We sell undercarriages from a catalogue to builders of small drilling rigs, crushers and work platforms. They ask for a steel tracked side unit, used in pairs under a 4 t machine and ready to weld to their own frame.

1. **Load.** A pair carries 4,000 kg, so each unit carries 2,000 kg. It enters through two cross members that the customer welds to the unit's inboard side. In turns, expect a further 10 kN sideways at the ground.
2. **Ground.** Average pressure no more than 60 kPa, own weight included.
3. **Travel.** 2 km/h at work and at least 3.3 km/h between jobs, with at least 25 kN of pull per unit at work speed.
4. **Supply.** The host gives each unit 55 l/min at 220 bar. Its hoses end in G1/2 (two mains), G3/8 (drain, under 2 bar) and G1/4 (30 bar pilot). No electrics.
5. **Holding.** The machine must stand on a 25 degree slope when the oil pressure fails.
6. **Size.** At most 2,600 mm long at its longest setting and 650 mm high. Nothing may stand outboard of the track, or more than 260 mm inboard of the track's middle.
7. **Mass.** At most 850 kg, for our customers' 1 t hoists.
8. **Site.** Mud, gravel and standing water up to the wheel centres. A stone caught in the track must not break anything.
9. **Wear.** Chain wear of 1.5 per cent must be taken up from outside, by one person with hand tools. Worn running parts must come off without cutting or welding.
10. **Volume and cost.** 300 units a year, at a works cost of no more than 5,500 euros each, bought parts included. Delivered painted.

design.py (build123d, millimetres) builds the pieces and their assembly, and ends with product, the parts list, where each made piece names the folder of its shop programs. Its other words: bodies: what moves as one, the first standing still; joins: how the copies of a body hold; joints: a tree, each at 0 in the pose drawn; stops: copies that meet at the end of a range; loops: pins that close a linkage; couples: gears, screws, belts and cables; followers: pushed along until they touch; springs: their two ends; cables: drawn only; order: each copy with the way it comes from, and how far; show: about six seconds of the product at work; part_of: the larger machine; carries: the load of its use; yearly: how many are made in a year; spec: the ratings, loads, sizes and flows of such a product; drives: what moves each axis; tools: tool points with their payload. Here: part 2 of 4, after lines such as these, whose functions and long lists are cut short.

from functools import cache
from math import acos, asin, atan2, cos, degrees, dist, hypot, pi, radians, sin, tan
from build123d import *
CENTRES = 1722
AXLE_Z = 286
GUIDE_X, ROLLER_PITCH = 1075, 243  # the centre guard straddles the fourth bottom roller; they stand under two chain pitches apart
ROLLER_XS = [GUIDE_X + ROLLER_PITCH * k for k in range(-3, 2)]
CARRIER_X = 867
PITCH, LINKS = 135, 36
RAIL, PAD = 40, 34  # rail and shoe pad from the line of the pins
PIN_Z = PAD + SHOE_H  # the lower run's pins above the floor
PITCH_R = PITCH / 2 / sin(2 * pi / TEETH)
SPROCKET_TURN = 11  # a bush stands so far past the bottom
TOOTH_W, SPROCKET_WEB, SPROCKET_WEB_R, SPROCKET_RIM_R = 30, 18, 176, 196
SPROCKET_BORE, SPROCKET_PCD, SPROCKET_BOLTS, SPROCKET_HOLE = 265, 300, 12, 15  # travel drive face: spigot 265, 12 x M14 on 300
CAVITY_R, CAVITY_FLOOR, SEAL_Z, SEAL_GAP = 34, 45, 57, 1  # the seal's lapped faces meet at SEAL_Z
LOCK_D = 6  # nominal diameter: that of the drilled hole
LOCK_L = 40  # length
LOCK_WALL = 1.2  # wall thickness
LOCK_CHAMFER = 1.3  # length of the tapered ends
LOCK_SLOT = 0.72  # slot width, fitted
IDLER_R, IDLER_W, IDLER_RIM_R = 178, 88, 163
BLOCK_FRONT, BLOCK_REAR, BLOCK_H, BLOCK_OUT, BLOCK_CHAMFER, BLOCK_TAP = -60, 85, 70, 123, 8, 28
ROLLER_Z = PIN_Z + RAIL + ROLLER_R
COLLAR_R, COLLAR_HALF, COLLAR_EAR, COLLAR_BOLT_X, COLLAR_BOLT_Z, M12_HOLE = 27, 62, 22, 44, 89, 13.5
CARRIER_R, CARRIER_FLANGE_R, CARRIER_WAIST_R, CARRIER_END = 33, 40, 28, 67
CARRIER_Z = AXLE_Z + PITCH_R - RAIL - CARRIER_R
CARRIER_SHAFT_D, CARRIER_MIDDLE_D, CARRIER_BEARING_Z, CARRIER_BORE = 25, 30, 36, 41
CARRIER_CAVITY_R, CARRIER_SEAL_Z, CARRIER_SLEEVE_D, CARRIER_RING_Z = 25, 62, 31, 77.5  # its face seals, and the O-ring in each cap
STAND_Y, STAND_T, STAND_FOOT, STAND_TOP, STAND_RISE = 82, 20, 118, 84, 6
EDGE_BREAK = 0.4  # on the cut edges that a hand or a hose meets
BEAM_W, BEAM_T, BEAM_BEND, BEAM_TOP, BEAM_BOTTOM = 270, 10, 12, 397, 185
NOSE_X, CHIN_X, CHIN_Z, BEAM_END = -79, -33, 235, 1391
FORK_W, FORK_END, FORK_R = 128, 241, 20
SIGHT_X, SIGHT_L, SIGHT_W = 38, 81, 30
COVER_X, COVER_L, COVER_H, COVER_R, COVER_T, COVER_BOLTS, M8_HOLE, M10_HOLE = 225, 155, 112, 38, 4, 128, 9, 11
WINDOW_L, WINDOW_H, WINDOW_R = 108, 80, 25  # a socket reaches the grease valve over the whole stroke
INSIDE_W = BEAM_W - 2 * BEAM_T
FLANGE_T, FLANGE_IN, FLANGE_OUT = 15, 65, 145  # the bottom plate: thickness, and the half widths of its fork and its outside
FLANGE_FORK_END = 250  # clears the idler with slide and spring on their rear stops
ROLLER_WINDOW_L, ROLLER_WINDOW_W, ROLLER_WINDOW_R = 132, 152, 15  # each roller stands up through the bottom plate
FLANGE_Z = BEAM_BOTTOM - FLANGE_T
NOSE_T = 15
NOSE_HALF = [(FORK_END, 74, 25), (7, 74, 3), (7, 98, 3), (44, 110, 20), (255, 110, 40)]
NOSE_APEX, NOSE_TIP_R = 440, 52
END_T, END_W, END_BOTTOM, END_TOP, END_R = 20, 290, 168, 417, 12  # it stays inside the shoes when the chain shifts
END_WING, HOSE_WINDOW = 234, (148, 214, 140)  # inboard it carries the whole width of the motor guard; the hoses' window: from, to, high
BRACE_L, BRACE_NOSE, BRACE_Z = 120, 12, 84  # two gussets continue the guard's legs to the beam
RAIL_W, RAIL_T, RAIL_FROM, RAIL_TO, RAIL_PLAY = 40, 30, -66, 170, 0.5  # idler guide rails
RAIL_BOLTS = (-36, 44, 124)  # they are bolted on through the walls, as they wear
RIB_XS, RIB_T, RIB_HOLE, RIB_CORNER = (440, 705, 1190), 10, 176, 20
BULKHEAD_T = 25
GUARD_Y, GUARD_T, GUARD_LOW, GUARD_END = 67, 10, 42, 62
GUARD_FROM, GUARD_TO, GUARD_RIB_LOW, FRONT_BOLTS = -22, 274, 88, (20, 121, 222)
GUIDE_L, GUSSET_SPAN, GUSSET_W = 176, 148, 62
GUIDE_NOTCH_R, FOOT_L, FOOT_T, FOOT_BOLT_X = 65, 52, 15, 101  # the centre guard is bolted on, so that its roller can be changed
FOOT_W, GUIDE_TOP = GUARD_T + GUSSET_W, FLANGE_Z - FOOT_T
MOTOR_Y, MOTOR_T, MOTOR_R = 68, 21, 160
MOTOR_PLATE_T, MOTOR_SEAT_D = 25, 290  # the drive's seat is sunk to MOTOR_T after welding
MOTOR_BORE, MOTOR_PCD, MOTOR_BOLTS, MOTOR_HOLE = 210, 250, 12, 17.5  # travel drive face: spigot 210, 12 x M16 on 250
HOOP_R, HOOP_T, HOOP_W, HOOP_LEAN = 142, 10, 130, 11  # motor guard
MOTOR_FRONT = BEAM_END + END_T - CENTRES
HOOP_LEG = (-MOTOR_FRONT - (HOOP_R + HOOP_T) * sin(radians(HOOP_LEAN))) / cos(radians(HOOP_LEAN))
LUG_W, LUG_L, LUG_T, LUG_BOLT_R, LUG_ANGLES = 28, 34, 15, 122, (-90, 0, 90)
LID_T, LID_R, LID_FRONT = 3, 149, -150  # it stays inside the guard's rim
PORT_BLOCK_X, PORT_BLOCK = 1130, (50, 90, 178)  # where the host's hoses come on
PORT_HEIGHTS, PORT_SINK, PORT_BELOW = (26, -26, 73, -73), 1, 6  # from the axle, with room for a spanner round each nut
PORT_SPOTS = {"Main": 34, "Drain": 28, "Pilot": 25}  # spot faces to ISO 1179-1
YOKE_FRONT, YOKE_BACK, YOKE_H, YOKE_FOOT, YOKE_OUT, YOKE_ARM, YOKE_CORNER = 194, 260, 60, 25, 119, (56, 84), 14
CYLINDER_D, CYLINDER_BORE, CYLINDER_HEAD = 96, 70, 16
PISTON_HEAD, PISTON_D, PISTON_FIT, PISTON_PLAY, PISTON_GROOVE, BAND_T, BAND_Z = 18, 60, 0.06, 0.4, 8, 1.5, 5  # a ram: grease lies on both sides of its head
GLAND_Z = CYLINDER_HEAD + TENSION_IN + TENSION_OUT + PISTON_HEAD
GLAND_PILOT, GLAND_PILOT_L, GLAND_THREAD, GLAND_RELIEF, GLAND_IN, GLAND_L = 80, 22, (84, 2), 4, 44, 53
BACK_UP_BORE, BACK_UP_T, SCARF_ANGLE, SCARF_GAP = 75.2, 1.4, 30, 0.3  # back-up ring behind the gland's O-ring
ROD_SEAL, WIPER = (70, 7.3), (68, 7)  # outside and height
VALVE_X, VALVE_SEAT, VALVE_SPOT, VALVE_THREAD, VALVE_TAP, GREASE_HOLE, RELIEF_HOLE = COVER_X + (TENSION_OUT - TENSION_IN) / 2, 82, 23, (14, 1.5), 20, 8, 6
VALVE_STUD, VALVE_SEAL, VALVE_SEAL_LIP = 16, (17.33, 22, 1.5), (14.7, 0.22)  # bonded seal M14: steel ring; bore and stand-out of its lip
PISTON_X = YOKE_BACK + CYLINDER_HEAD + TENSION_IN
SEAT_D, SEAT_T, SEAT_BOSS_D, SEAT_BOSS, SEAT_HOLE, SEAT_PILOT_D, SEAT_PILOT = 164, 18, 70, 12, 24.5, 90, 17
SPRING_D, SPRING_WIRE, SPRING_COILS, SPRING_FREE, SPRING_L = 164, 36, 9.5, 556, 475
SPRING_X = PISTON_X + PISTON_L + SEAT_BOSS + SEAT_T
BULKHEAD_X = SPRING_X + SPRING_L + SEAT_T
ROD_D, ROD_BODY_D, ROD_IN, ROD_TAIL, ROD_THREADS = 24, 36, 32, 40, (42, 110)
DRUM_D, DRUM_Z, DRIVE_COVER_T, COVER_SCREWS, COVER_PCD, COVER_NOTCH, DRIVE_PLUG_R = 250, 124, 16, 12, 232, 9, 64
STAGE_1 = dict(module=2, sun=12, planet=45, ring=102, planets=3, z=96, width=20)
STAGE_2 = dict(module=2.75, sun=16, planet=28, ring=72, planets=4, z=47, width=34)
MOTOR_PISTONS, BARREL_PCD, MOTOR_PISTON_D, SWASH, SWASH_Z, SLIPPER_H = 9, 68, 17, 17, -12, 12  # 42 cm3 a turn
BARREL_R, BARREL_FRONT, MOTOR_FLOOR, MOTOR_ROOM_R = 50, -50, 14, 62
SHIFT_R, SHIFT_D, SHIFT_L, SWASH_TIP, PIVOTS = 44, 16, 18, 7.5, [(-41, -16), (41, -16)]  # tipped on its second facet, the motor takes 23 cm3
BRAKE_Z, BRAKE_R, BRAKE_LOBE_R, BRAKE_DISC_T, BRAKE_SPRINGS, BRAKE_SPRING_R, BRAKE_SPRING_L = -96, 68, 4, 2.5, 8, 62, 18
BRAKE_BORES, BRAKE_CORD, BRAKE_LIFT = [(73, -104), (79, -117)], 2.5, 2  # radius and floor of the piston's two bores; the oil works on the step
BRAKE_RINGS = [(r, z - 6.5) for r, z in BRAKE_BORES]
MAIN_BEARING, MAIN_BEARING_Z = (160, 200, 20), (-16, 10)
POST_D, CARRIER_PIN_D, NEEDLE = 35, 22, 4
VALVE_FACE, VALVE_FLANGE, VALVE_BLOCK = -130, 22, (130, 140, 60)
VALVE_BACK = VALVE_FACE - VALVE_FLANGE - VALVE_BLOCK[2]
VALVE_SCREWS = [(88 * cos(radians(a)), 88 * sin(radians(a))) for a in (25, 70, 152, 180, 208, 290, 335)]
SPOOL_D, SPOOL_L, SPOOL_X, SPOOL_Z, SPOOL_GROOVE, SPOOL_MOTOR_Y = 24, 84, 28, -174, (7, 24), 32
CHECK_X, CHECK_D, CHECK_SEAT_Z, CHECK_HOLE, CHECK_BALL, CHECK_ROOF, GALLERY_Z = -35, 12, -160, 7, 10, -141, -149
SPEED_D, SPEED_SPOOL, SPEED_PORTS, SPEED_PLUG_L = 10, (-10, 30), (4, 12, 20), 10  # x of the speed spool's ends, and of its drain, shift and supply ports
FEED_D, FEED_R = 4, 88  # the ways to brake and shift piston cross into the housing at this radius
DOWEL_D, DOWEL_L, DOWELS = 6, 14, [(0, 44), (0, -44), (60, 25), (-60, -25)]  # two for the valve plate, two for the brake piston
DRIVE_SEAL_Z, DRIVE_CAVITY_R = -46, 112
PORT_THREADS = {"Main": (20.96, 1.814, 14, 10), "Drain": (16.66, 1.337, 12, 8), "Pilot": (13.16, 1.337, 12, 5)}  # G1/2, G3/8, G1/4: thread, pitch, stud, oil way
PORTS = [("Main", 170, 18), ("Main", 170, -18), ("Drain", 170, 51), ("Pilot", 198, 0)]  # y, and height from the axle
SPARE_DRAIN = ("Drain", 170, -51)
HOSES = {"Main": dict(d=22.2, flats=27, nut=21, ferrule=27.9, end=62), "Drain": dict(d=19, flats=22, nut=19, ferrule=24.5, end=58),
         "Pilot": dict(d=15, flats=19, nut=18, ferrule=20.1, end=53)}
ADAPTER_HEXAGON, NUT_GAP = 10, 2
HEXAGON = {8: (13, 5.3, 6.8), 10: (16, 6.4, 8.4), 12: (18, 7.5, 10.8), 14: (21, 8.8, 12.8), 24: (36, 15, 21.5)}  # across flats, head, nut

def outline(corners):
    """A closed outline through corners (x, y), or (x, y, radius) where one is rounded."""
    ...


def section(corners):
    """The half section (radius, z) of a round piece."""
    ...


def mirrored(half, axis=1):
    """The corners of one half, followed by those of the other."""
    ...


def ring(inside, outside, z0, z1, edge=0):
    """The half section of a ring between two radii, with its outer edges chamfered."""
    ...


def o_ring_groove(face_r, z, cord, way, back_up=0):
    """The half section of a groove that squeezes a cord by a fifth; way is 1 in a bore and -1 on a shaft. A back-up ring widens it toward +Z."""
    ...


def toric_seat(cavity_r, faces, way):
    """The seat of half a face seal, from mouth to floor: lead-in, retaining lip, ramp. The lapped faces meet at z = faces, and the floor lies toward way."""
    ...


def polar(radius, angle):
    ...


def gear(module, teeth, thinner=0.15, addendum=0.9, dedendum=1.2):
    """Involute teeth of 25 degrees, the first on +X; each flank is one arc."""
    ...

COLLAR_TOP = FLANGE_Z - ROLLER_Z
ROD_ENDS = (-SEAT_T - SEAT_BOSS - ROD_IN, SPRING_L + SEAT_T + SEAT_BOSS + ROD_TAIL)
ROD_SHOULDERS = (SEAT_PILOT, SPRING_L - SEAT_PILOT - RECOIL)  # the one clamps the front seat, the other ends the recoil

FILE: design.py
ROD_OUTSIDE = [(ROD_D / 2 - 2, ROD_ENDS[0]), (ROD_D / 2, ROD_ENDS[0] + 2), (ROD_D / 2, ROD_SHOULDERS[0]), (ROD_BODY_D / 2, ROD_SHOULDERS[0]),
               (ROD_BODY_D / 2, ROD_SHOULDERS[1]),
               (ROD_D / 2, ROD_SHOULDERS[1]), (ROD_D / 2, ROD_ENDS[1] - 2), (ROD_D / 2 - 2, ROD_ENDS[1])]


def make_spring_rod():
    with BuildPart() as rod:
        revolve(section([(0, ROD_ENDS[0]), *ROD_OUTSIDE, (0, ROD_ENDS[1])]), Axis.Z)
    return rod.part


def make_recoil_spring():
    """At its fitted length."""
    with BuildPart() as tube:
        revolve(ring(SPRING_D / 2 - SPRING_WIRE, SPRING_D / 2, 0, SPRING_L), Axis.Z)
    return tube.part


def make_wear_band(inside=CYLINDER_BORE / 2 - BAND_T, outside=CYLINDER_BORE / 2 - 0.03):
    """The grease passes the ram's head by its gap."""
    with BuildPart() as band:
        revolve(ring(inside, outside, 0.1, PISTON_GROOVE - 0.1), Axis.Z)
        Box(CYLINDER_BORE, 5, 3 * PISTON_GROOVE, align=(Align.MIN, Align.CENTER, Align.CENTER), mode=Mode.SUBTRACT)
    return band.part


def make_gland_band():
    return make_wear_band(PISTON_D / 2, PISTON_D / 2 + BAND_T)


def make_back_up_ring():
    """It keeps the O-ring out of the pilot's gap. Its scarf cut opens to pass the pilot, and the grease presses it shut."""
    with BuildPart() as back_up:
        revolve(ring(BACK_UP_BORE / 2, GLAND_PILOT / 2, 0, BACK_UP_T), Axis.Z)
        with Locations(Location((GLAND_PILOT / 2, 0, BACK_UP_T / 2), (SCARF_ANGLE, 0, 0))):
            Box(10, 10, SCARF_GAP, mode=Mode.SUBTRACT)
    return back_up.part


def make_piston_seal():
    """U-cup 60 x 70 x 7.3, for a groove 8 wide: the heel on z = 0, the lips toward the grease at +Z."""
    inside, outside, high = PISTON_D / 2, ROD_SEAL[0] / 2, ROD_SEAL[1]
    with BuildPart() as seal:
        revolve(section([(inside + 0.3, 0), (outside - 0.3, 0), (outside + 0.3, high - 1), (outside - 0.6, high), (outside - 1.5, high), (inside + 2.5, high - 3),
                         (inside + 1.5, high), (inside + 0.6, high), (inside - 0.3, high - 1)]), Axis.Z)
    return seal.part


def make_wiper():
    """Its steel case stands on z = 0; the lip leans out toward the mud, and is drawn into the ram."""
    inside, outside, high = PISTON_D / 2, WIPER[0] / 2, WIPER[1]
    with BuildPart() as wiper:
        revolve(section([(inside + 1, 0), (outside, 0), (outside, high), (inside + 2, high), (inside + 0.5, high + 2), (inside - 0.3, high + 2),
                         (inside + 1, high - 3)]), Axis.Z)
    return wiper.part


def make_grease_valve():
    """Fill and relief valve M14 x 1.5 with a DIN 71412 nipple; it seats on z = 0, and lets grease out when it is slackened by a turn."""
    stud, collar = VALVE_THREAD[0] / 2, VALVE_SEAL[1] / 2
    with BuildPart() as valve:
        revolve(section([(1.5, -VALVE_STUD), (stud, -VALVE_STUD), (stud, 0), (collar, 0), (collar, 4), (8, 4), (8, 22), (3, 24), (2.4, 28), (3.25, 30), (2.2, 33),
                         (1.5, 33)]), Axis.Z)
        with BuildSketch(Plane.XY.offset(4)):
            RegularPolygon(17 / 2, 6, major_radius=False)
            Circle(1.5, mode=Mode.SUBTRACT)
        extrude(amount=16)
    return valve.part


def make_relief_valve():
    """It seats on z = 0, opens by itself and vents through its hexagon."""
    # Shut; its ball and spring are drawn as one with the body
    stud, collar = VALVE_THREAD[0] / 2, VALVE_SEAL[1] / 2
    with BuildPart() as valve:
        revolve(section([(1.5, -VALVE_STUD), (stud, -VALVE_STUD), (stud, 0), (collar, 0), (collar, 4), (0, 4), (0, -6), (1.5, -6)]), Axis.Z)
        with BuildSketch(Plane.XY.offset(4)):
            RegularPolygon(17 / 2, 6, major_radius=False)
            Circle(3, mode=Mode.SUBTRACT)
        extrude(amount=16)
    return valve.part


def make_valve_seal_lip():
    """The rubber of the bonded seal, drawn into both faces."""
    bore, web, thick, proud = VALVE_SEAL_LIP[0] / 2, VALVE_SEAL[0] / 2, VALVE_SEAL[2], VALVE_SEAL_LIP[1]
    half = [(bore, 0.2 * thick), (0.75 * bore + 0.25 * web, thick / 2 + proud), ((bore + web) / 2, thick / 2 + proud), (web, thick / 2)]
    with BuildPart() as lip:
        revolve(Pos(Z=thick / 2) * section(mirrored(half)), Axis.Z)
    return lip.part


# ======== Frame: the beam is drawn in its place, the plates flat ========
def beam_side():
    """What is cut out of each side wall, in x and z: the chin and the slot that shows the idler's travel."""
    with BuildSketch() as sketch:
        Polygon((NOSE_X, CHIN_Z), (NOSE_X, BEAM_BOTTOM), (CHIN_X, BEAM_BOTTOM), align=None)
        with Locations((SIGHT_X, AXLE_Z)):
            SlotOverall(SIGHT_L, SIGHT_W)
    return sketch.sketch


def beam_window():
    with BuildSketch() as sketch:
        with Locations((COVER_X, AXLE_Z)):
            RectangleRounded(WINDOW_L, WINDOW_H, WINDOW_R)
    return sketch.sketch


BEAM_FORK = mirrored([(NOSE_X - 10, FORK_W / 2), (FORK_END, FORK_W / 2, FORK_R)])
COVER_HOLES = [(COVER_X + side * COVER_BOLTS / 2, AXLE_Z) for side in (-1, 1)]
RAIL_HOLES = [(x, AXLE_Z + side * ((BLOCK_H + RAIL_T) / 2 + RAIL_PLAY)) for side in (1, -1) for x in RAIL_BOLTS]


def make_beam():
    channel = mirrored([(BEAM_W / 2, BEAM_TOP, BEAM_BEND + BEAM_T), (BEAM_W / 2, BEAM_BOTTOM), (INSIDE_W / 2, BEAM_BOTTOM),
                        (INSIDE_W / 2, BEAM_TOP - BEAM_T, BEAM_BEND)], 0)
    with BuildPart() as beam:
        extrude(Plane.YZ.offset(NOSE_X) * outline(channel), BEAM_END - NOSE_X)
        extrude(Pos(Z=BEAM_TOP) * outline(BEAM_FORK), -BEAM_T, mode=Mode.SUBTRACT)
        extrude(Plane.XZ * beam_side(), BEAM_W, both=True, mode=Mode.SUBTRACT)
        extrude(Plane.XZ * beam_window(), BEAM_W, mode=Mode.SUBTRACT)
        nose = beam.edges().filter_by_position(Axis.X, NOSE_X, COVER_X + WINDOW_L, (True, True))
        chamfer([edge for edge in nose if abs(edge.length - BEAM_T) > 0.01], EDGE_BREAK)  # along both skins, not across the plate
        with BuildSketch(Plane.XZ):
            with Locations(*COVER_HOLES):
                Circle(8 / 2)
        extrude(amount=BEAM_W, mode=Mode.SUBTRACT)
        with BuildSketch(Plane.XZ):
            with Locations(*RAIL_HOLES):
                Circle(M12_HOLE / 2)
        extrude(amount=BEAM_W, both=True, mode=Mode.SUBTRACT)
    return beam.part


def plate(sketch, thickness):
    with BuildPart() as part:
        extrude(sketch, thickness, dir=(0, 0, 1))
    return part.part


FLANGE_HOLES = [(x + side * COLLAR_BOLT_X, COLLAR_BOLT_Z) for x in ROLLER_XS for side in (-1, 1)]
FOOT_HOLES = [(GUIDE_X + side * FOOT_BOLT_X, GUARD_Y + FOOT_W / 2) for side in (-1, 1)]
FRONT_HOLES = [(x, GUARD_Y + FOOT_W / 2) for x in FRONT_BOLTS]
BOTTOM_HOLES = [(x, side * y) for side in (-1, 1) for x, y in sorted(FLANGE_HOLES + FOOT_HOLES + FRONT_HOLES)]


def bottom_plate_outline():
    """Forked round the idler, with a window for each roller; the last window runs out at the end plate."""
    with BuildSketch() as sketch:
        add(outline(mirrored([(FLANGE_FORK_END, FLANGE_IN, FORK_R), (CHIN_X, FLANGE_IN, 3), (CHIN_X, FLANGE_OUT, 3), (BEAM_END, FLANGE_OUT),
                              (BEAM_END, ROLLER_WINDOW_W / 2), (ROLLER_XS[-1] - ROLLER_WINDOW_L / 2, ROLLER_WINDOW_W / 2, ROLLER_WINDOW_R)])))
        with Locations(*[(x, 0) for x in ROLLER_XS[:-1]]):
            RectangleRounded(ROLLER_WINDOW_L, ROLLER_WINDOW_W, ROLLER_WINDOW_R, mode=Mode.SUBTRACT)
    return sketch.sketch


def make_bottom_plate():
    """It shuts the beam to a box, and carries the shear of its twist from wall to wall. Mud and water fall out past the rollers."""
    with BuildPart() as part:
        extrude(bottom_plate_outline(), FLANGE_T, dir=(0, 0, 1))
        for side in (-1, 1):  # the edges of both outer sides are broken
            for z, up in ((0, -1), (FLANGE_T, 1)):
                split(bisect_by=Plane((0, side * (FLANGE_OUT - EDGE_BREAK), z), z_dir=(0, side, up)), keep=Keep.BOTTOM)
        with Locations(*BOTTOM_HOLES):
            Hole(12 / 2)
    return part.part


def nose_plate_outline():
    return outline(NOSE_HALF + [(NOSE_APEX, 0, NOSE_TIP_R)] + mirrored(NOSE_HALF)[len(NOSE_HALF):])


def make_nose_plate():
    with BuildPart() as part:
        extrude(nose_plate_outline(), NOSE_T, dir=(0, 0, 1))
        chamfer(part.edges().group_by(Axis.Z)[-1], EDGE_BREAK)
    return part.part


def end_plate_outline():
    inside, outside, high = HOSE_WINDOW
    with BuildSketch() as sketch:
        add(outline([(END_WING, END_TOP, END_R), (END_WING, END_BOTTOM, END_R / 2), (-END_W / 2, END_BOTTOM, END_R / 2), (-END_W / 2, END_TOP, END_R)]))
        with Locations(((inside + outside) / 2, AXLE_Z)):
            RectangleRounded(outside - inside, high, END_T, mode=Mode.SUBTRACT)
    return sketch.sketch


def make_end_plate():
    with BuildPart() as part:
        extrude(end_plate_outline(), END_T, dir=(0, 0, 1))
        chamfer(part.edges().filter_by(Plane.XY), EDGE_BREAK)
    return part.part


def drive_gusset_outline():
    """Its square corner lies between the beam's wall and the end plate."""
    wide = MOTOR_Y + MOTOR_T + HOOP_W - BEAM_W / 2
    return outline([(0, 0), (0, wide), (-BRACE_NOSE, wide, 5), (-BRACE_L, BRACE_NOSE, 5), (-BRACE_L, 0)])


def make_drive_gusset():
    return plate(drive_gusset_outline(), HOOP_T)


def inner_plate_outline(hole):
    """A plate across the inside of the beam, about the tensioner's axis, with its corners clear of the bends."""
    top = BEAM_TOP - BEAM_T - AXLE_Z
    with BuildSketch() as sketch:
        add(outline(mirrored([(INSIDE_W / 2 - RIB_CORNER, top), (INSIDE_W / 2, top - RIB_CORNER), (INSIDE_W / 2, BEAM_BOTTOM - AXLE_Z)], 0)))
        Circle(hole / 2, mode=Mode.SUBTRACT)
    return sketch.sketch


def rib_outline():
    return inner_plate_outline(RIB_HOLE)


def bulkhead_outline():
    return inner_plate_outline(SEAT_BOSS_D + 1)


def make_rib():
    return plate(rib_outline(), RIB_T)


def make_bulkhead():
    return plate(bulkhead_outline(), BULKHEAD_T)


def make_guide_rail():
    with BuildPart() as rail:
        Box(RAIL_TO - RAIL_FROM, RAIL_W, RAIL_T, align=(Align.MIN, Align.CENTER, Align.CENTER))
        with Locations(*[Plane.XZ * Pos(x - RAIL_FROM, 0) for x in RAIL_BOLTS]):
            Hole(12 / 2)
    return rail.part


def front_guard_outline():
    """A skid that keeps the chain in line as it leaves the idler."""
    with BuildSketch() as sketch:
        with BuildLine():
            Polyline((GUARD_FROM, GUARD_END), (GUARD_FROM, GUIDE_TOP), (GUARD_TO - GUARD_T, GUIDE_TOP), (GUARD_TO - GUARD_T, GUARD_END))
            ThreePointArc((GUARD_TO - GUARD_T, GUARD_END), ((GUARD_FROM + GUARD_TO - GUARD_T) / 2, GUARD_LOW), (GUARD_FROM, GUARD_END))
        make_face()
    return sketch.sketch


def make_front_guard():
    return plate(front_guard_outline(), GUARD_T)


def guard_rib_outline():
    return outline([(GUARD_Y + GUARD_T, GUIDE_TOP), (GUARD_Y + GUARD_T, GUARD_RIB_LOW), (GUARD_Y + FOOT_W, GUARD_RIB_LOW, 5), (GUARD_Y + FOOT_W, GUIDE_TOP)])


def make_guard_rib():
    return plate(guard_rib_outline(), GUARD_T)


def front_foot_outline():
    """The front guard and its ribs are welded under it, and it is bolted to the bottom plate."""
    with BuildSketch() as sketch:
        with Locations(((GUARD_FROM + GUARD_TO - GUARD_T) / 2, 0)):
            RectangleRounded(GUARD_TO - GUARD_T - GUARD_FROM + 8, FOOT_W, 2)
        with Locations(*[(x, 0) for x in FRONT_BOLTS]):
            Circle(M12_HOLE / 2, mode=Mode.SUBTRACT)
    return sketch.sketch


def make_front_foot():
    return plate(front_foot_outline(), FOOT_T)


def centre_guard_outline():
    """Notched round its roller."""
    with BuildSketch() as sketch:
        add(outline(mirrored([(GUIDE_L / 2, GUARD_LOW + 4, 12), (GUIDE_L / 2, GUIDE_TOP)], 0)))
        with Locations((0, ROLLER_Z + GUIDE_NOTCH_R)):
            SlotCenterToCenter(2 * GUIDE_NOTCH_R, 2 * GUIDE_NOTCH_R, rotation=90, mode=Mode.SUBTRACT)
    return sketch.sketch


def make_centre_guard():
    return plate(centre_guard_outline(), GUARD_T)


def guard_foot_outline():
    """About its bolt; the roller lies toward -X."""
    with BuildSketch() as sketch:
        with Locations((GUIDE_NOTCH_R - FOOT_BOLT_X + FOOT_L / 2, 0)):
            RectangleRounded(FOOT_L, FOOT_W, 2)
        Circle(M12_HOLE / 2, mode=Mode.SUBTRACT)
    return sketch.sketch


def make_guard_foot():
    return plate(guard_foot_outline(), FOOT_T)


def gusset_outline():
    return outline([(GUARD_Y + GUARD_T, GUIDE_TOP), (GUARD_Y + GUARD_T, GUARD_END), (GUARD_Y + GUARD_T + 10, GUARD_END),
                    (GUARD_Y + FOOT_W, GUIDE_TOP - 10), (GUARD_Y + FOOT_W, GUIDE_TOP)])


def make_gusset():
    return plate(gusset_outline(), GUARD_T)


def carrier_stand_outline():
    """The carrier's shaft drops into the notch at the origin."""
    notch, foot = CARRIER_SHAFT_D / 2 + 0.2, BEAM_TOP - CARRIER_Z
    with BuildSketch() as sketch:
        add(outline(mirrored([(STAND_FOOT / 2, foot), (STAND_TOP / 2, STAND_RISE, 4)], 0)))
        with Locations((0, notch + 0.2)):
            SlotCenterToCenter(2 * notch, 2 * notch, rotation=90, mode=Mode.SUBTRACT)
    return sketch.sketch


def make_carrier_stand():
    return plate(carrier_stand_outline(), STAND_T)


def teardrop(radius, front):
    """An outline about the sprocket's axis, round behind and tapering to the line x = front, parallel to the motor guard."""
    lean = radians(HOOP_LEAN)
    touch = (-radius * sin(lean), radius * cos(lean))
    foot = (front, touch[1] + (front - touch[0]) * tan(lean))
    with BuildSketch() as sketch:
        with BuildLine():
            Polyline(touch, foot, (foot[0], -foot[1]), (touch[0], -touch[1]))
            ThreePointArc((touch[0], -touch[1]), (radius, 0), touch)
        make_face()
    return sketch.sketch


def make_motor_plate():
    with BuildPart() as part:
        extrude(teardrop(MOTOR_R, MOTOR_FRONT), MOTOR_PLATE_T, dir=(0, 0, 1))
        chamfer(part.edges().filter_by(Plane.XY), EDGE_BREAK)
        revolve(ring(0, MOTOR_SEAT_D / 2, MOTOR_T, MOTOR_PLATE_T), Axis.Z, mode=Mode.SUBTRACT)
        with Locations((0, 0, MOTOR_T)):
            CounterSinkHole(MOTOR_BORE / 2, MOTOR_BORE / 2 + 1, counter_sink_angle=90)
        with PolarLocations(MOTOR_PCD / 2, MOTOR_BOLTS, 180 / MOTOR_BOLTS):
            Hole(MOTOR_HOLE / 2)
    return part.part


def make_motor_guard():
    """A strip rolled round the motor; with the motor plate it makes a stiff bracket. Its free rim lies on z = 0."""
    leg = Vector(polar(HOOP_LEG, 180 + HOOP_LEAN))
    inner, outer = (Vector(polar(r, 90 + HOOP_LEAN)) for r in (HOOP_R, HOOP_R + HOOP_T))
    with BuildPart() as guard:
        with BuildSketch():
            with BuildLine():
                Polyline(inner, inner + leg, outer + leg, outer)
                mirror(about=Plane.XZ)
                for end in (inner, outer):
                    ThreePointArc(end, (end.length, 0), (end.X, -end.Y))
            make_face()
        extrude(amount=HOOP_W, dir=(0, 0, 1))
        chamfer(guard.edges().group_by(Axis.Z)[0], EDGE_BREAK)
    return guard.part


def lid_lug_outline():
    with BuildSketch() as sketch:
        add(outline(mirrored([(HOOP_R + 5, LUG_W / 2), (HOOP_R - LUG_L, LUG_W / 2, 10)])))
        Circle(HOOP_R, mode=Mode.INTERSECT)
    return sketch.sketch


def make_lid_lug():
    with BuildPart() as lug:
        extrude(lid_lug_outline(), LUG_T, dir=(0, 0, 1))
        with Locations((LUG_BOLT_R, 0)):
            Hole(10 / 2)
    return lug.part


def motor_lid_outline():
    with BuildSketch() as sketch:
        add(teardrop(LID_R, LID_FRONT))
        fillet(sketch.vertices().group_by(Axis.X)[0], 15)
        with Locations(*[polar(LUG_BOLT_R, a) for a in LUG_ANGLES]):
            Circle(M10_HOLE / 2, mode=Mode.SUBTRACT)
    return sketch.sketch


def make_motor_lid():
    return plate(motor_lid_outline(), LID_T)


def make_port_block():
    """Each way turns a corner: the unit's hose goes in from behind, the host's from the inboard side."""
    thick, wide, long = PORT_BLOCK
    with BuildPart() as block:
        with Locations((BEAM_W / 2, 0)):
            Box(wide, long, thick, align=(Align.MIN, Align.CENTER, Align.MIN))
        for (kind, y, _), up in zip(PORTS, PORT_HEIGHTS):
            d, _, stud, way = PORT_THREADS[kind]
            for face, corner in ((Plane((y, up, thick)), thick / 2), (Plane((BEAM_W / 2 + wide, up, thick / 2), z_dir=(1, 0, 0)), BEAM_W / 2 + wide - y)):
                with Locations(face):
                    CounterBoreHole(d / 2, PORT_SPOTS[kind] / 2, PORT_SINK, PORT_SINK + stud + PORT_BELOW)
                    Hole(way / 2, corner + way / 2 + 1)
    return block.part


def access_cover_outline():
    with BuildSketch() as sketch:
        RectangleRounded(COVER_L, COVER_H, COVER_R)
        with GridLocations(COVER_BOLTS, 0, 2, 1):
            Circle(M8_HOLE / 2, mode=Mode.SUBTRACT)
    return sketch.sketch


def make_access_cover():
    return plate(access_cover_outline(), COVER_T)


# ======== Standard parts ========
def make_hex_bolt(d, length):
    flats, head, _ = HEXAGON[d]
    with BuildPart() as bolt:
        with BuildSketch():
            RegularPolygon(flats / 2, 6, major_radius=False)
        extrude(amount=head)
        revolve(section([(0, 0), (flats, 0), (flats, head - flats * 0.3), (flats * 0.48, head), (0, head)]), Axis.Z, mode=Mode.INTERSECT)
        Cylinder(d / 2, length, align=(Align.CENTER, Align.CENTER, Align.MAX))
    return bolt.part


def make_socket_screw(d, length):
    with BuildPart() as screw:
        revolve(section([(0, -length), (d / 2, -length), (d / 2, 0), (0.75 * d, 0), (0.75 * d, 0.9 * d), (0.66 * d, d), (0, d)]), Axis.Z)
        with BuildSketch(Plane.XY.offset(d)):
            RegularPolygon({8: 6, 10: 8, 12: 10, 16: 14}[d] / 2, 6, major_radius=False)
        extrude(amount=-0.55 * d, mode=Mode.SUBTRACT)
    return screw.part


def make_nut(d, height=None):
    with BuildPart() as nut:
        with BuildSketch():
            RegularPolygon(HEXAGON[d][0] / 2, 6, major_radius=False)
            Circle(d / 2, mode=Mode.SUBTRACT)
        extrude(amount=height or HEXAGON[d][2])
    return nut.part


def make_ring(bore, outside, width):
    """A washer, a plain bearing ring or a needle cage, standing on z = 0."""
    with BuildPart() as part:
        revolve(ring(bore / 2, outside / 2, 0, width), Axis.Z)
    return part.part


def make_lip_seal(bore, outside, width=7):
    r, rim = bore / 2, outside / 2
    with BuildPart() as seal:
        revolve(section([(r + 1.5, width), (rim, width), (rim, 0), (rim - 2, 0), (rim - 2, width - 2), (r + 2.5, width - 2), (r + 2.5, 0.5), (r + 1.5, 0.5),
                         (r, 2), (r + 1.5, width - 2)]), Axis.Z)
    return seal.part


def make_o_ring(bore, cord):
    with BuildPart() as o_ring:
        Torus((bore + cord) / 2, cord / 2)
    return o_ring.part


def make_plug(d, length, socket):
    """DIN 906: flush with z = 0, the thread toward -Z."""
    with BuildPart() as plug:
        Cylinder(d / 2, length, align=(Align.CENTER, Align.CENTER, Align.MAX))
        with BuildSketch():
            RegularPolygon(socket / 2, 6, major_radius=False)
        extrude(amount=-length / 2, mode=Mode.SUBTRACT)
    return plug.part


def make_lock_pin():
    with BuildPart() as pin:
        with Locations((0, 0, -LOCK_L / 2)):
            Cylinder(LOCK_D / 2, LOCK_L)
            chamfer(pin.edges().filter_by(GeomType.CIRCLE), LOCK_CHAMFER, 0.5 * LOCK_WALL)
            Cylinder(LOCK_D / 2 - LOCK_WALL, LOCK_L, mode=Mode.SUBTRACT)
        with Locations((0, -LOCK_D / 2, -LOCK_L / 2)):
            Box(LOCK_SLOT, LOCK_D, LOCK_L, mode=Mode.SUBTRACT)
    return pin.part

def make_adapter(kind):
    """ISO 1179-2: the stud with its captive seal seats on z = 0, and the other end takes a swivel nut."""
    (thread, _, stud, way), hose = PORT_THREADS[kind], HOSES[kind]
    with BuildPart() as adapter:
        revolve(ring(0, thread / 2, -stud, ADAPTER_HEXAGON + NUT_GAP + hose["nut"] / 2), Axis.Z)
        with BuildSketch():
            RegularPolygon(hose["flats"] / 2, 6, major_radius=False)
        extrude(amount=ADAPTER_HEXAGON)
        Hole(way / 2)
    return adapter.part


def make_hose_end(kind):
    # A swivel nut, with its rim on z = 0, and the crimped ferrule; the sealing cone is flat
    (thread, _, _, way), hose = PORT_THREADS[kind], HOSES[kind]
    with BuildPart() as end:
        with BuildSketch():
            RegularPolygon(hose["flats"] / 2, 6, major_radius=False)
        extrude(amount=hose["nut"])
        revolve(ring(0, thread / 2, hose["nut"], hose["nut"] + 5), Axis.Z)
        revolve(ring(0, hose["ferrule"] / 2, hose["nut"] + 5, hose["end"], 1), Axis.Z)
        Hole(thread / 2, hose["nut"] / 2)
        Hole(way / 2)
    return end.part


# ======== The bought travel drive, part by part ========
def planet_r(stage):
    return stage["module"] * (stage["sun"] + stage["planet"]) / 2


def swash_plane(lift=0):
    """The face that the slippers run on, or a plane so far off it toward the barrel."""
    return Plane((0, 0, SWASH_Z), x_dir=(1, 0, 0), z_dir=(0, sin(radians(SWASH)), -cos(radians(SWASH)))).offset(lift)


def ball_z(angle):
    """Where the ball of the piston at that angle stands."""
    return SWASH_Z - SLIPPER_H / cos(radians(SWASH)) + polar(BARREL_PCD / 2, angle)[1] * tan(radians(SWASH))


def gallery(d, *points):
    """An oil way through points."""
    # The plugs of its drillings and the O-rings where it crosses a joint are left off
    with BuildPart() as way:
        for start, end in zip(points, points[1:]):
            run = Vector(end) - Vector(start)
            with Locations(Plane(start, z_dir=run)):
                Cylinder(d / 2, run.length, align=(Align.CENTER, Align.CENTER, Align.MIN))
        for corner in points[1:-1]:
            with Locations(corner):
                Sphere(0.55 * d)
    return way.part


def make_drive_housing():
    """The fixed spindle: frame flange, motor room, brake bores, seats of the main bearings and posts of the second planets."""
    face, flange, seat = -MOTOR_Y, DRIVE_SEAL_Z - SEAL_GAP, toric_seat(DRIVE_CAVITY_R, DRIVE_SEAL_Z, -1)
    (small, small_z), (large, large_z), pocket = *BRAKE_BORES, MOTOR_FLOOR + SHIFT_L
    outside = [(100, VALVE_FACE), (100, face - 24), (MOTOR_BORE / 2 - 1, face - 24), (MOTOR_BORE / 2 - 0.03, face - 22), (MOTOR_BORE / 2 - 0.03, face),
               (142, face), (142, flange), *seat, (90, seat[-1][1]), (90, MAIN_BEARING_Z[0]), (MAIN_BEARING[0] / 2, MAIN_BEARING_Z[0]),
               (MAIN_BEARING[0] / 2, STAGE_2["z"] - 2)]
    inside = [(47 / 2, STAGE_2["z"] - 2), (47 / 2, 32), (62 / 2, 32), (62 / 2, MOTOR_FLOOR), (MOTOR_ROOM_R, MOTOR_FLOOR), (MOTOR_ROOM_R, BRAKE_Z),
              (BRAKE_R, BRAKE_Z), (BRAKE_R, small_z), (small, small_z), (small, large_z), (large, large_z), (large, VALVE_FACE)]
    to_brake = gallery(FEED_D, (FEED_R, 0, VALVE_FACE), (FEED_R, 0, large_z + 0.5), (small + 2, 0, large_z + 0.5))
    to_shift = gallery(FEED_D, (0, FEED_R, VALVE_FACE), (0, FEED_R, face - 2), (0, 70, flange), (0, 70, pocket + 5), (0, SHIFT_R, pocket + 5), (0, SHIFT_R, pocket - 1))
    with BuildPart() as housing:
        revolve(section(outside + inside), Axis.Z)
        with BuildSketch(Plane.XY.offset(STAGE_2["z"] - 2)):
            with PolarLocations(planet_r(STAGE_2), STAGE_2["planets"]):
                Circle(POST_D / 2)
        extrude(amount=STAGE_2["width"] + 6)
        with BuildSketch(Plane.XY.offset(face)):
            with PolarLocations(MOTOR_PCD / 2, MOTOR_BOLTS, 180 / MOTOR_BOLTS):
                Circle(16 / 2)
        extrude(amount=flange - face, mode=Mode.SUBTRACT)
        with BuildSketch(Plane.XY.offset(VALVE_FACE)):
            with Locations(*VALVE_SCREWS):
                Circle(10 / 2)
        extrude(amount=22, mode=Mode.SUBTRACT)
        with BuildSketch(Plane.XY.offset(VALVE_FACE)):
            with PolarLocations(BRAKE_R, 2):
                Circle(BRAKE_LOBE_R + 0.1)
        extrude(amount=BRAKE_Z - VALVE_FACE, mode=Mode.SUBTRACT)
        with BuildSketch(Plane.XY.offset(MOTOR_FLOOR)):
            with Locations((0, SHIFT_R)):
                Circle(SHIFT_D / 2)
        extrude(amount=SHIFT_L, mode=Mode.SUBTRACT)
        with BuildSketch(Plane.XY.offset(MOTOR_FLOOR)):
            with Locations(*PIVOTS):
                Circle(10 / 2)
        extrude(amount=14, mode=Mode.SUBTRACT)
        add([to_brake, to_shift], mode=Mode.SUBTRACT)
    return housing.part


def make_gear_case():
    """The output: a drum with both ring gears and the sprocket's flange."""
    web, (rear, front), width = SPROCKET_WEB / 2, MAIN_BEARING_Z, MAIN_BEARING[2]
    outside = [(136, DRIVE_SEAL_Z + 1), (136, -web - 18), (165, -web - 18), (165, -web), (SPROCKET_BORE / 2 - 0.03, -web), (SPROCKET_BORE / 2 - 0.03, web + 2),
               (DRUM_D / 2, web + 5), (DRUM_D / 2, DRUM_Z)]
    inside = [(107, DRUM_Z), (107, 118), (95, 118), (95, 94), (107, 94), (107, 84), (95, 84), (95, 46), (104, 46), (104, front + width),
              (MAIN_BEARING[1] / 2, front + width), (MAIN_BEARING[1] / 2, front),
              (94, front), (94, rear + width), (MAIN_BEARING[1] / 2, rear + width), (MAIN_BEARING[1] / 2, DRIVE_SEAL_Z + 12),
              *toric_seat(DRIVE_CAVITY_R, DRIVE_SEAL_Z, 1)[::-1]]
    with BuildPart() as case:
        revolve(section(outside + inside), Axis.Z)
        for stage in (STAGE_1, STAGE_2):
            extrude(Pos(Z=stage["z"] - 4) * gear(stage["module"], stage["ring"], -0.15, 1.2, 0.75), stage["width"] + 9, dir=(0, 0, 1), mode=Mode.SUBTRACT)
        with BuildSketch(Plane.XY.offset(-web)):
            with PolarLocations(SPROCKET_PCD / 2, SPROCKET_BOLTS):
                Circle(14 / 2)
        extrude(amount=-18, mode=Mode.SUBTRACT)
        with BuildSketch(Plane.XY.offset(DRUM_Z)):
            with PolarLocations(COVER_PCD / 2, COVER_SCREWS):
                Circle(8 / 2)
        extrude(amount=-18, mode=Mode.SUBTRACT)
    return case.part


def make_drive_cover():
    face = DRUM_Z + DRIVE_COVER_T
    with BuildPart() as cover:
        revolve(section([(0, DRUM_Z), (102, DRUM_Z), (102, DRUM_Z - 4), (106.9, DRUM_Z - 4), (106.9, DRUM_Z), (DRUM_D / 2, DRUM_Z), (DRUM_D / 2, face - 1.5),
                         (DRUM_D / 2 - 1.5, face), (0, face)]), Axis.Z)
        with BuildSketch(Plane.XY.offset(face)):  # the screw heads sink into notches of the rim
            with PolarLocations(COVER_PCD / 2 + 5, COVER_SCREWS):
                SlotCenterToCenter(10, 16)
        extrude(amount=-COVER_NOTCH, mode=Mode.SUBTRACT)
        with PolarLocations(COVER_PCD / 2, COVER_SCREWS):
            Hole(9 / 2)
        with Locations(*[(0, y, face) for y in (-DRIVE_PLUG_R, 0, DRIVE_PLUG_R)]):
            CounterBoreHole(18 / 2, 30 / 2, 5)
    return cover.part


def make_collar_plug(d=18):
    """DIN 908, seated on z = 0."""
    with BuildPart() as plug:
        revolve(section([(0, -10), (d / 2, -10), (d / 2, 0), (d / 2 + 2.5, 0), (d / 2 + 2.5, 4), (0, 4)]), Axis.Z)
        with BuildSketch(Plane.XY.offset(4)):
            RegularPolygon(8 / 2, 6, major_radius=False)
        extrude(amount=-8, mode=Mode.SUBTRACT)
    return plug.part


def make_planet(stage, bore):
    with BuildPart() as planet:
        extrude(Pos(Z=stage["z"]) * gear(stage["module"], stage["planet"]), stage["width"], dir=(0, 0, 1))
        Hole(bore / 2)
    return planet.part


def make_planet_carrier():
    """The first stage's carrier, with the second sun on its back."""
    with BuildPart() as carrier:
        revolve(ring(11, 72, STAGE_1["z"] - 8, STAGE_1["z"] - 1), Axis.Z)
        extrude(Pos(Z=STAGE_2["z"]) * Rot(Z=180 / STAGE_2["sun"]) * gear(STAGE_2["module"], STAGE_2["sun"]), STAGE_1["z"] - 8 - STAGE_2["z"], dir=(0, 0, 1))
        with BuildSketch(Plane.XY.offset(STAGE_1["z"] - 1)):
            with PolarLocations(planet_r(STAGE_1), STAGE_1["planets"]):
                Circle(CARRIER_PIN_D / 2)
        extrude(amount=STAGE_1["width"] + 5)
        Hole(20.2 / 2)
    return carrier.part


def make_motor_shaft():
    """It carries the barrel, and ends in the first sun."""
    with BuildPart() as shaft:
        revolve(section([(0, VALVE_FACE - 16), (10, VALVE_FACE - 16), (10, VALVE_FACE - 2), (15, VALVE_FACE - 2), (15, 12), (17.5, 12), (17.5, 15.9),
                         (15, 15.9), (15, 44), (10, 44), (10, STAGE_1["z"] - 1), (8, STAGE_1["z"]), (0, STAGE_1["z"])]), Axis.Z)
        extrude(Pos(Z=STAGE_1["z"]) * gear(STAGE_1["module"], STAGE_1["sun"]), STAGE_1["width"], dir=(0, 0, 1))
    return shaft.part


def make_barrel():
    with BuildPart() as barrel:
        revolve(ring(15, BARREL_R, VALVE_FACE + 6, BARREL_FRONT, 1), Axis.Z)
        for d, depth in ((MOTOR_PISTON_D + 0.06, 60), (9, 80)):
            with BuildSketch(Plane.XY.offset(BARREL_FRONT)):
                with PolarLocations(BARREL_PCD / 2, MOTOR_PISTONS):
                    Circle(d / 2)
            extrude(amount=-depth, mode=Mode.SUBTRACT)
    return barrel.part


def make_motor_piston():
    """The centre of its ball is the origin."""
    with BuildPart() as piston:
        revolve(section([(0, -66), (MOTOR_PISTON_D / 2, -66), (MOTOR_PISTON_D / 2, -11), (3.5, -8), (3.5, -2), (0, -2)]), Axis.Z)
        Sphere(6)
    return piston.part


def make_slipper_ring():
    # Nine bronze slippers run on z = 0; with their retainer they are one piece
    with BuildPart() as slippers:
        revolve(ring(24, 48, 3, 5), Axis.Z)
        with PolarLocations(BARREL_PCD / 2 + 0.8, MOTOR_PISTONS):
            Cylinder(10.5, SLIPPER_H - 3, align=(Align.CENTER, Align.CENTER, Align.MIN))
            with Locations((0, 0, SLIPPER_H - 6)):
                Cylinder(7.5, 4, align=(Align.CENTER, Align.CENTER, Align.MIN), mode=Mode.SUBTRACT)
    return slippers.part


def make_swash_plate():
    """The pistons' thrust holds it on its first facet; the shift piston lifts its thin side, and tips it over the balls onto the second."""
    tip = radians(SWASH_TIP)
    with BuildPart() as swash:
        revolve(ring(20, 55, BARREL_FRONT, MOTOR_FLOOR), Axis.Z)
        split(bisect_by=swash_plane(), keep=Keep.BOTTOM)
        split(bisect_by=Plane((0, PIVOTS[0][1], MOTOR_FLOOR), z_dir=(0, -sin(tip), cos(tip))), keep=Keep.BOTTOM)
        with Locations(*[(x, y, MOTOR_FLOOR) for x, y in PIVOTS]):
            Sphere(7, mode=Mode.SUBTRACT)
    return swash.part


def make_pivot_ball():
    """A half ball for the swash plate to tip on, with a shank that is pressed into the housing."""
    with BuildPart() as ball:
        Sphere(7)
        split(bisect_by=Plane.XY, keep=Keep.BOTTOM)
        Cylinder(10 / 2, 12, align=(Align.CENTER, Align.CENTER, Align.MIN))
    return ball.part


def make_valve_plate():
    with BuildPart() as part:
        with BuildSketch(Plane.XY.offset(VALVE_FACE)):
            Circle(BARREL_R)
            Circle(17, mode=Mode.SUBTRACT)
            with Locations(*DOWELS[:2]):
                Circle(DOWEL_D / 2, mode=Mode.SUBTRACT)
            for a in (-65, 115):
                SlotArc(Edge.make_circle(BARREL_PCD / 2, start_angle=a, end_angle=a + 130), 9, mode=Mode.SUBTRACT)
        extrude(amount=6)
    return part.part


def make_brake_plate():
    """Two lobes keep it from turning in the housing."""
    with BuildPart() as part:
        with BuildSketch():
            Circle(BRAKE_R - 0.1)
            with PolarLocations(BRAKE_R, 2):
                Circle(BRAKE_LOBE_R)
            Circle(BARREL_R + 3, mode=Mode.SUBTRACT)
        extrude(amount=BRAKE_DISC_T)
    return part.part


def make_brake_piston():
    """Oil between its two O-rings lifts it off the plates; a fine hole lets that oil away into the case when the track stops."""
    (small, small_z), (large, large_z), nose, back = *BRAKE_BORES, BRAKE_Z - 3 * BRAKE_DISC_T, VALVE_FACE + BRAKE_LIFT
    with BuildPart() as piston:
        revolve(section([(BARREL_R + 4, back), (large - 0.05, back), (large - 0.05, large_z - 2), (small - 0.05, large_z - 2), (small - 0.05, small_z - 1),
                         (BRAKE_R - 1, small_z - 1), (BRAKE_R - 1, nose), (BARREL_R + 4, nose)]), Axis.Z)
        for r, z in BRAKE_RINGS:
            revolve(o_ring_groove(r, z, BRAKE_CORD, -1), Axis.Z, mode=Mode.SUBTRACT)
        with Locations(Plane((0, 0, large_z - 1), z_dir=(*polar(1, 90 + 180 / BRAKE_SPRINGS), 0)).offset(-large)):
            Cylinder(0.3, large, align=(Align.CENTER, Align.CENTER, Align.MIN), mode=Mode.SUBTRACT)
        with BuildSketch(Plane.XY.offset(VALVE_FACE)):
            with PolarLocations(BRAKE_SPRING_R, BRAKE_SPRINGS):
                Circle(11 / 2)
            with Locations(*DOWELS[2:]):
                Circle(DOWEL_D / 2)
        extrude(amount=BRAKE_SPRING_L, mode=Mode.SUBTRACT)
    return piston.part


def valve_galleries():
    """The oil ways behind the ports."""
    front, main_y, main_z, speed_z = -VALVE_BLOCK[0] / 2, PORTS[0][2], -PORTS[0][1], -PORTS[3][1]
    (drain_x, shift_x, supply_x), kidney_x, near_face, brake_z = SPEED_PORTS, 29, VALVE_FACE - 11, main_z + 5
    ways = []
    for side in (1, -1):
        y, motor_y, drain_y = side * main_y, side * SPOOL_MOTOR_Y, side * PORTS[2][2]
        ways += [gallery(PORT_THREADS["Main"][3], (front, y, main_z), (SPOOL_X, y, main_z)),  # main port, past its check valve, to the spool
                 gallery(CHECK_D, (CHECK_X, y, VALVE_BACK), (CHECK_X, y, CHECK_ROOF)),
                 gallery(9, (CHECK_X, y, GALLERY_Z), (-20, motor_y, GALLERY_Z), (SPOOL_X, motor_y, GALLERY_Z), (SPOOL_X, motor_y, SPOOL_Z)),  # motor side
                 gallery(PORT_THREADS["Drain"][3], (front, drain_y, main_z), (-18, drain_y, main_z), (-18, drain_y, VALVE_FACE))]  # case drain
    return ways + [
        gallery(8, (SPOOL_X, SPOOL_MOTOR_Y, GALLERY_Z), (kidney_x, main_y, near_face), (kidney_x, main_y, VALVE_FACE)),  # the two kidneys
        gallery(8, (CHECK_X, -main_y, GALLERY_Z), (-kidney_x, -main_y, near_face + 4), (-kidney_x, -main_y, VALVE_FACE)),
        gallery(FEED_D, (SPOOL_X, 0, SPOOL_Z), (55, 0, brake_z), (55, 0, near_face), (FEED_R, 0, near_face), (FEED_R, 0, VALVE_FACE)),  # brake
        gallery(PORT_THREADS["Pilot"][3], (front, 0, speed_z), (SPEED_SPOOL[0], 0, speed_z)),  # pilot, to the speed spool's end
        gallery(SPEED_D, (SPEED_SPOOL[0], 0, speed_z), (-front, 0, speed_z)),
        gallery(FEED_D - 1, (supply_x, 0, speed_z), (supply_x, 14, speed_z), (55, 14, speed_z + 8), (55, 0, brake_z)),  # its supply, from the brake's way
        gallery(FEED_D, (shift_x, 0, speed_z), (0, 62, speed_z), (0, 62, near_face), (0, FEED_R, near_face), (0, FEED_R, VALVE_FACE)),  # shift piston
        gallery(FEED_D, (drain_x, 0, speed_z), (drain_x, SPARE_DRAIN[2], speed_z), (-18, SPARE_DRAIN[2], main_z)),  # its drain, and that of its spring's room
        gallery(FEED_D - 1, (48, 0, speed_z), (48, -20, speed_z), (drain_x, SPARE_DRAIN[2], speed_z))]


def make_valve_body():
    """Rear cover and valve block: the ports face forward, the counterbalance spool lies across, and the speed spool in line with the pilot port."""
    length, height, depth = VALVE_BLOCK
    back, ways = VALVE_FACE - VALVE_FLANGE, valve_galleries()
    with BuildPart() as body:
        revolve(ring(0, 100, back, VALVE_FACE, 1.5), Axis.Z)
        with BuildSketch(Plane.XY.offset(back)):
            RectangleRounded(length, height, 8)
        extrude(amount=-depth)
        revolve(ring(0, 47 / 2, VALVE_FACE - 17, VALVE_FACE), Axis.Z, mode=Mode.SUBTRACT)
        with Locations(*[(x, y, VALVE_FACE) for x, y in DOWELS]):
            Hole(DOWEL_D / 2, DOWEL_L - 5)
        with Locations(*[Location((x, y, back), (180, 0, 0)) for x, y in VALVE_SCREWS]):
            CounterBoreHole(M10_HOLE / 2, 17 / 2, 10)
        for kind, y, up in PORTS + [SPARE_DRAIN]:
            with Locations(Plane((-length / 2, up, -y), z_dir=(-1, 0, 0))):
                Hole(PORT_THREADS[kind][0] / 2, 15)
        with BuildSketch(Plane.XZ):
            with Locations((SPOOL_X, SPOOL_Z)):
                Circle(SPOOL_D / 2)
        extrude(amount=height, both=True, mode=Mode.SUBTRACT)
        for way in ways:
            add(way, mode=Mode.SUBTRACT)
    return body.part


def make_spool():
    """Centred, it shuts both motor ways. The supply reaches its end by a fine hole and shifts it by 7: that opens the return and the way to the brake."""
    land, (near_edge, far_edge) = SPOOL_D / 2 - 0.02, SPOOL_GROOVE
    half = [(land, near_edge), (land - 4, near_edge), (land - 4, far_edge), (land, far_edge), (land, SPOOL_L / 2), (1, SPOOL_L / 2), (1, far_edge - 6), (0, far_edge - 6)]
    with BuildPart() as spool:
        revolve(section(mirrored(half)), Axis.Z)
        with Locations(*[Plane.XZ * Pos(0, side * (far_edge - 4)) for side in (-1, 1)]):
            Hole(0.4)
    return spool.part


def make_check_seat():
    """It plugs its bore from the back; the supply passes across it to the spool, and lifts the ball on its tip to reach the motor."""
    main_z = -PORTS[0][1]
    with BuildPart() as seat:
        revolve(section([(0, VALVE_BACK), (CHECK_D / 2, VALVE_BACK), (CHECK_D / 2, CHECK_SEAT_Z),
                         (CHECK_HOLE / 2, CHECK_SEAT_Z), (CHECK_HOLE / 2, main_z), (0, main_z)]), Axis.Z)
        with Locations(Plane.YZ * Pos(0, main_z)):
            Hole(8 / 2)
        with BuildSketch(Plane.XY.offset(VALVE_BACK)):
            RegularPolygon(6 / 2, 6, major_radius=False)
        extrude(amount=5, mode=Mode.SUBTRACT)
    return seat.part


def make_check_ball():
    with BuildPart() as ball:
        Sphere(CHECK_BALL / 2)
    return ball.part


def make_speed_spool():
    """At rest its groove drains the shift piston; moved on by the pilot, it feeds it from the supply."""
    (start, end), (drain, shift, _), land = SPEED_SPOOL, SPEED_PORTS, SPEED_D / 2 - 0.02
    with BuildPart() as spool:
        revolve(ring(0, land, start, end), Axis.Z)
        revolve(ring(land - 2, SPEED_D, drain - 3, shift + 3), Axis.Z, mode=Mode.SUBTRACT)
    return spool.part


def make_spool_cap():
    with BuildPart() as cap:
        with BuildSketch():
            RegularPolygon(32 / 2, 6, major_radius=False)
        extrude(amount=10)
        Cylinder(SPOOL_D / 2, 12, align=(Align.CENTER, Align.CENTER, Align.MAX))
    return cap.part


# ======== Where the chain lies ========
IDLER_PIN_R = hypot(IDLER_R + RAIL, PITCH / 2)  # each rail touches the idler midway between its pins


def on_track(s, sag, lift, back):
    """The point (x, z) of the pins' path at s from the sprocket's bottom: up the sprocket, forward over the carrier, down the idler (which stands back from x = 0) and home."""
    if s < pi * PITCH_R:
        return CENTRES + PITCH_R * sin(s / PITCH_R), AXLE_Z - PITCH_R * cos(s / PITCH_R)
    x = CENTRES - (s - pi * PITCH_R)
    if x > back:  # each half of the upper run hangs as a parabola from its wheel to the carrier
        wheel, radius = (CENTRES, PITCH_R) if x > CARRIER_X else (back, IDLER_PIN_R)
        span, along = abs(CARRIER_X - wheel), abs(x - wheel)
        leaves = radius * sin(atan2(4 * sag, span))
        u = max(along - leaves, 0) / (span - leaves)
        return x, AXLE_Z + (1 - u) * (radius ** 2 - min(along, leaves) ** 2) ** 0.5 + u * (PITCH_R + lift) - 4 * sag * u * (1 - u)
    turned = (back - x) / IDLER_PIN_R
    if turned < pi:
        return back - IDLER_PIN_R * sin(turned), AXLE_Z + IDLER_PIN_R * cos(turned)
    x = back + (turned - pi) * IDLER_PIN_R
    if x < CENTRES:
        return x, PIN_Z + (AXLE_Z - IDLER_PIN_R - PIN_Z) * max(0, 1 - (x - back) / (2 * PITCH))
    return on_track(x - CENTRES, sag, lift, back)


def chain(turn, back=0):
    """(x, z, heading) of each link's bush when the first stands turn degrees past the sprocket's bottom. The upper run rests on the carrier, and sags until the loop closes."""
    start, loop = radians(turn) * PITCH_R, pi * (PITCH_R + IDLER_PIN_R) + 2 * (CENTRES - back)
    sag, lift = 10, 0
    for _ in range(25):
        s, pins = start, [on_track(start, sag, lift, back)]
        for _ in range(LINKS):
            s += PITCH
            for _ in range(5):
                s += PITCH - dist(pins[-1], on_track(s, sag, lift, back))
            pins.append(on_track(s, sag, lift, back))
        over = min(((a[0] - CARRIER_X) * (b[1] - a[1]) - (a[1] - CARRIER_Z) * (b[0] - a[0])) / PITCH
                   for a, b in zip(pins, pins[1:]) if b[0] - 20 < CARRIER_X < a[0] + 20 and a[1] > AXLE_Z)
        lift += RAIL + CARRIER_R - over
        sag = max(sag ** 2 + (s - start - loop) * 3 * CENTRES / 32, 0) ** 0.5
    return [(*a, degrees(atan2(b[1] - a[1], b[0] - a[0]))) for a, b in zip(pins, pins[1:])]


def bends(links):
    """The angle at each bush, from the link before it."""
    return [(links[k][2] - links[k - 1][2] + 180) % 360 - 180 for k in range(LINKS)]


def near(x, z, y=0, turn=0):
    """Places a piece with its Z toward the outboard side, -y, and its Y up."""
    return Location((x, -y, z), (90, 0, turn))


def far(x, z, y=0):
    """Places a piece with its Z toward the inboard side and its Y up."""
    return Location((x, y, z), (90, 180, 0))


def lengthwise(x, z=0):
    """Places a piece with its Z along +x, its X across and its Y up."""
    return Plane.YZ.offset(x).location * Pos(0, z)


LINKS_AT = chain(SPROCKET_TURN)
MASTER = 11  # the joint that opens the loop lies on the upper run
HOSE_FACES = [(CENTRES - VALVE_BLOCK[0] / 2, -1), (PORT_BLOCK_X + PORT_BLOCK[0] - PORT_SINK, 1)]  # x of the valve body and of the port block, and the way that each looks
PISTON_ANGLES = [360 * k / MOTOR_PISTONS for k in range(MOTOR_PISTONS)]

if __name__ == "__main__":
    links = [near(x, z, turn=heading) for x, z, heading in LINKS_AT]
    plain_bush = [place for k, place in enumerate(links) if k != MASTER]
    plain_pin = [place for k, place in enumerate(links) if k != MASTER - 1]
    flip = Rot(180, 0, 0)
    idler, carrier, drive = near(0, AXLE_Z), near(CARRIER_X, CARRIER_Z), near(CENTRES, AXLE_Z)
    rollers = [near(x, ROLLER_Z) for x in ROLLER_XS]
    collars = [side(x, ROLLER_Z) for x in ROLLER_XS for side in (near, far)]
    blocks = [idler, idler * flip]
    ends = collars + blocks
    seal_halves = [end * Pos(Z=SEAL_Z) * way for end in ends for way in (flip, Pos())]
    drive_seal = [drive * Pos(Z=DRIVE_SEAL_Z) * way for way in (flip, Pos())]
    carrier_ends = [carrier, far(CARRIER_X, CARRIER_Z)]
    carrier_halves = [end * Pos(Z=CARRIER_SEAL_Z) * way for end in carrier_ends for way in (flip, Pos())]
    feet = [Location((x, side * y, GUIDE_TOP), (0, 0, turn)) for (x, y), turn in zip(FOOT_HOLES, (180, 0)) for side in (-1, 1)]
    checks = [drive * Pos(CHECK_X, up) for kind, _, up in PORTS if kind == "Main"]
    speed_bore = drive * Location((0, 0, -PORTS[3][1]), (0, 90, 0))
    across = lambda x, t: [lengthwise(x + t) * Rot(0, 180, 0), lengthwise(x)]
    planets = [[drive * Rot(Z=360 * k / stage["planets"]) * Pos(planet_r(stage), 0) for k in range(stage["planets"])] for stage in (STAGE_1, STAGE_2)]
    ports = lambda kind: [Location((x, y, AXLE_Z + height), (0, 90 * way, 0)) for (name, y, up), at_block in zip(PORTS, PORT_HEIGHTS) if name == kind
                          for (x, way), height in zip(HOSE_FACES, (up, at_block))]
    hose_ends = lambda kind: [port * Pos(Z=ADAPTER_HEXAGON + NUT_GAP) for port in ports(kind)]
    valve_seats = [near(VALVE_X, AXLE_Z, VALVE_SEAT), far(VALVE_X, AXLE_Z, VALVE_SEAT)]
    rails = [Pos(RAIL_FROM, y * (INSIDE_W - RAIL_W) / 2, AXLE_Z + z * ((BLOCK_H + RAIL_T) / 2 + RAIL_PLAY)) for z in (1, -1) for y in (-1, 1)]
    roller_bolts = [collar * Location((x, COLLAR_TOP - COLLAR_EAR, COLLAR_BOLT_Z), (90, 0, 0)) for collar in collars for x in (-COLLAR_BOLT_X, COLLAR_BOLT_X)]
    spool_ends = lambda y: [drive * Location((SPOOL_X, side * y, SPOOL_Z), (-side * 90, 0, 0)) for side in (-1, 1)]
    piston = lengthwise(PISTON_X, AXLE_Z)
    spring = lengthwise(SPRING_X, AXLE_Z)
    cylinder = Location((YOKE_BACK, 0, AXLE_Z), (0, 90, 0))
    gland = cylinder * Pos(Z=GLAND_Z)
    guard_face = MOTOR_Y + MOTOR_T + HOOP_W
    cover_bolts = [near(x, z, BEAM_W / 2 + COVER_T) for x, z in COVER_HOLES]
    lid_bolts = [drive * Pos(*polar(LUG_BOLT_R, a), -guard_face - LID_T) * flip for a in LUG_ANGLES]
    rail_bolts = [side(x, z, BEAM_W / 2) for side in (near, far) for x, z in RAIL_HOLES]
    front_feet = [Pos(0, side * (GUARD_Y + FOOT_W / 2), GUIDE_TOP) for side in (-1, 1)]
    front_bolts = [foot * Pos(x, 0) for foot in front_feet for x in FRONT_BOLTS]

    def copies(piece, places):
        return [place * piece for place in places]

    assembly = Compound(children=[
        make_beam(),  # Beam-1
        Pos(Z=FLANGE_Z) * make_bottom_plate(),  # Bottom plate-1
        Pos(Z=BEAM_TOP) * make_nose_plate(),  # Nose plate-1
        lengthwise(BEAM_END) * make_end_plate(),  # End plate-1
        *copies(make_rib(), [lengthwise(x, AXLE_Z) for x in RIB_XS]),  # Rib
        lengthwise(BULKHEAD_X, AXLE_Z) * make_bulkhead(),  # Bulkhead-1
        *copies(make_guide_rail(), rails),  # Guide rail
        *copies(make_hex_bolt(12, 30), rail_bolts),  # Rail bolt
        *copies(make_front_guard(), [near(0, 0, GUARD_Y), near(0, 0, -GUARD_Y - GUARD_T)]),  # Front guard
        *copies(make_guard_rib(), across(GUARD_FROM, GUARD_T) + across(GUARD_TO - 2 * GUARD_T, GUARD_T)),  # Guard rib
        *copies(make_front_foot(), front_feet),  # Front foot
        *copies(make_centre_guard(), [near(GUIDE_X, 0, GUARD_Y), near(GUIDE_X, 0, -GUARD_Y - GUARD_T)]),  # Centre guard
        *copies(make_gusset(), [place for side in (-1, 1) for place in across(GUIDE_X + (side * GUSSET_SPAN - GUARD_T) / 2, GUARD_T)]),  # Gusset
        *copies(make_guard_foot(), feet),  # Guard foot
        *copies(make_hex_bolt(12, 30), [foot * flip for foot in feet + front_bolts]),  # Guard bolt
        *copies(make_drive_gusset(), [Pos(BEAM_END, BEAM_W / 2, AXLE_Z + side * BRACE_Z - HOOP_T / 2) for side in (-1, 1)]),  # Drive gusset
        *copies(make_carrier_stand(), [end * Pos(Z=STAND_Y) for end in carrier_ends]),  # Carrier stand
        near(CENTRES, AXLE_Z, -MOTOR_Y - MOTOR_T) * make_motor_plate(),  # Motor plate-1
        near(CENTRES, AXLE_Z, -guard_face) * make_motor_guard(),  # Motor guard-1
        *copies(make_lid_lug(), [near(CENTRES, AXLE_Z, -guard_face, a) for a in LUG_ANGLES]),  # Lid lug
        lengthwise(PORT_BLOCK_X, AXLE_Z) * make_port_block(),  # Port block-1
        near(COVER_X, AXLE_Z, BEAM_W / 2) * make_access_cover(),  # Access cover-1
        near(CENTRES, AXLE_Z, -guard_face - LID_T) * make_motor_lid(),  # Motor lid-1
        *copies(make_hex_bolt(8, 12), cover_bolts),  # Cover bolt
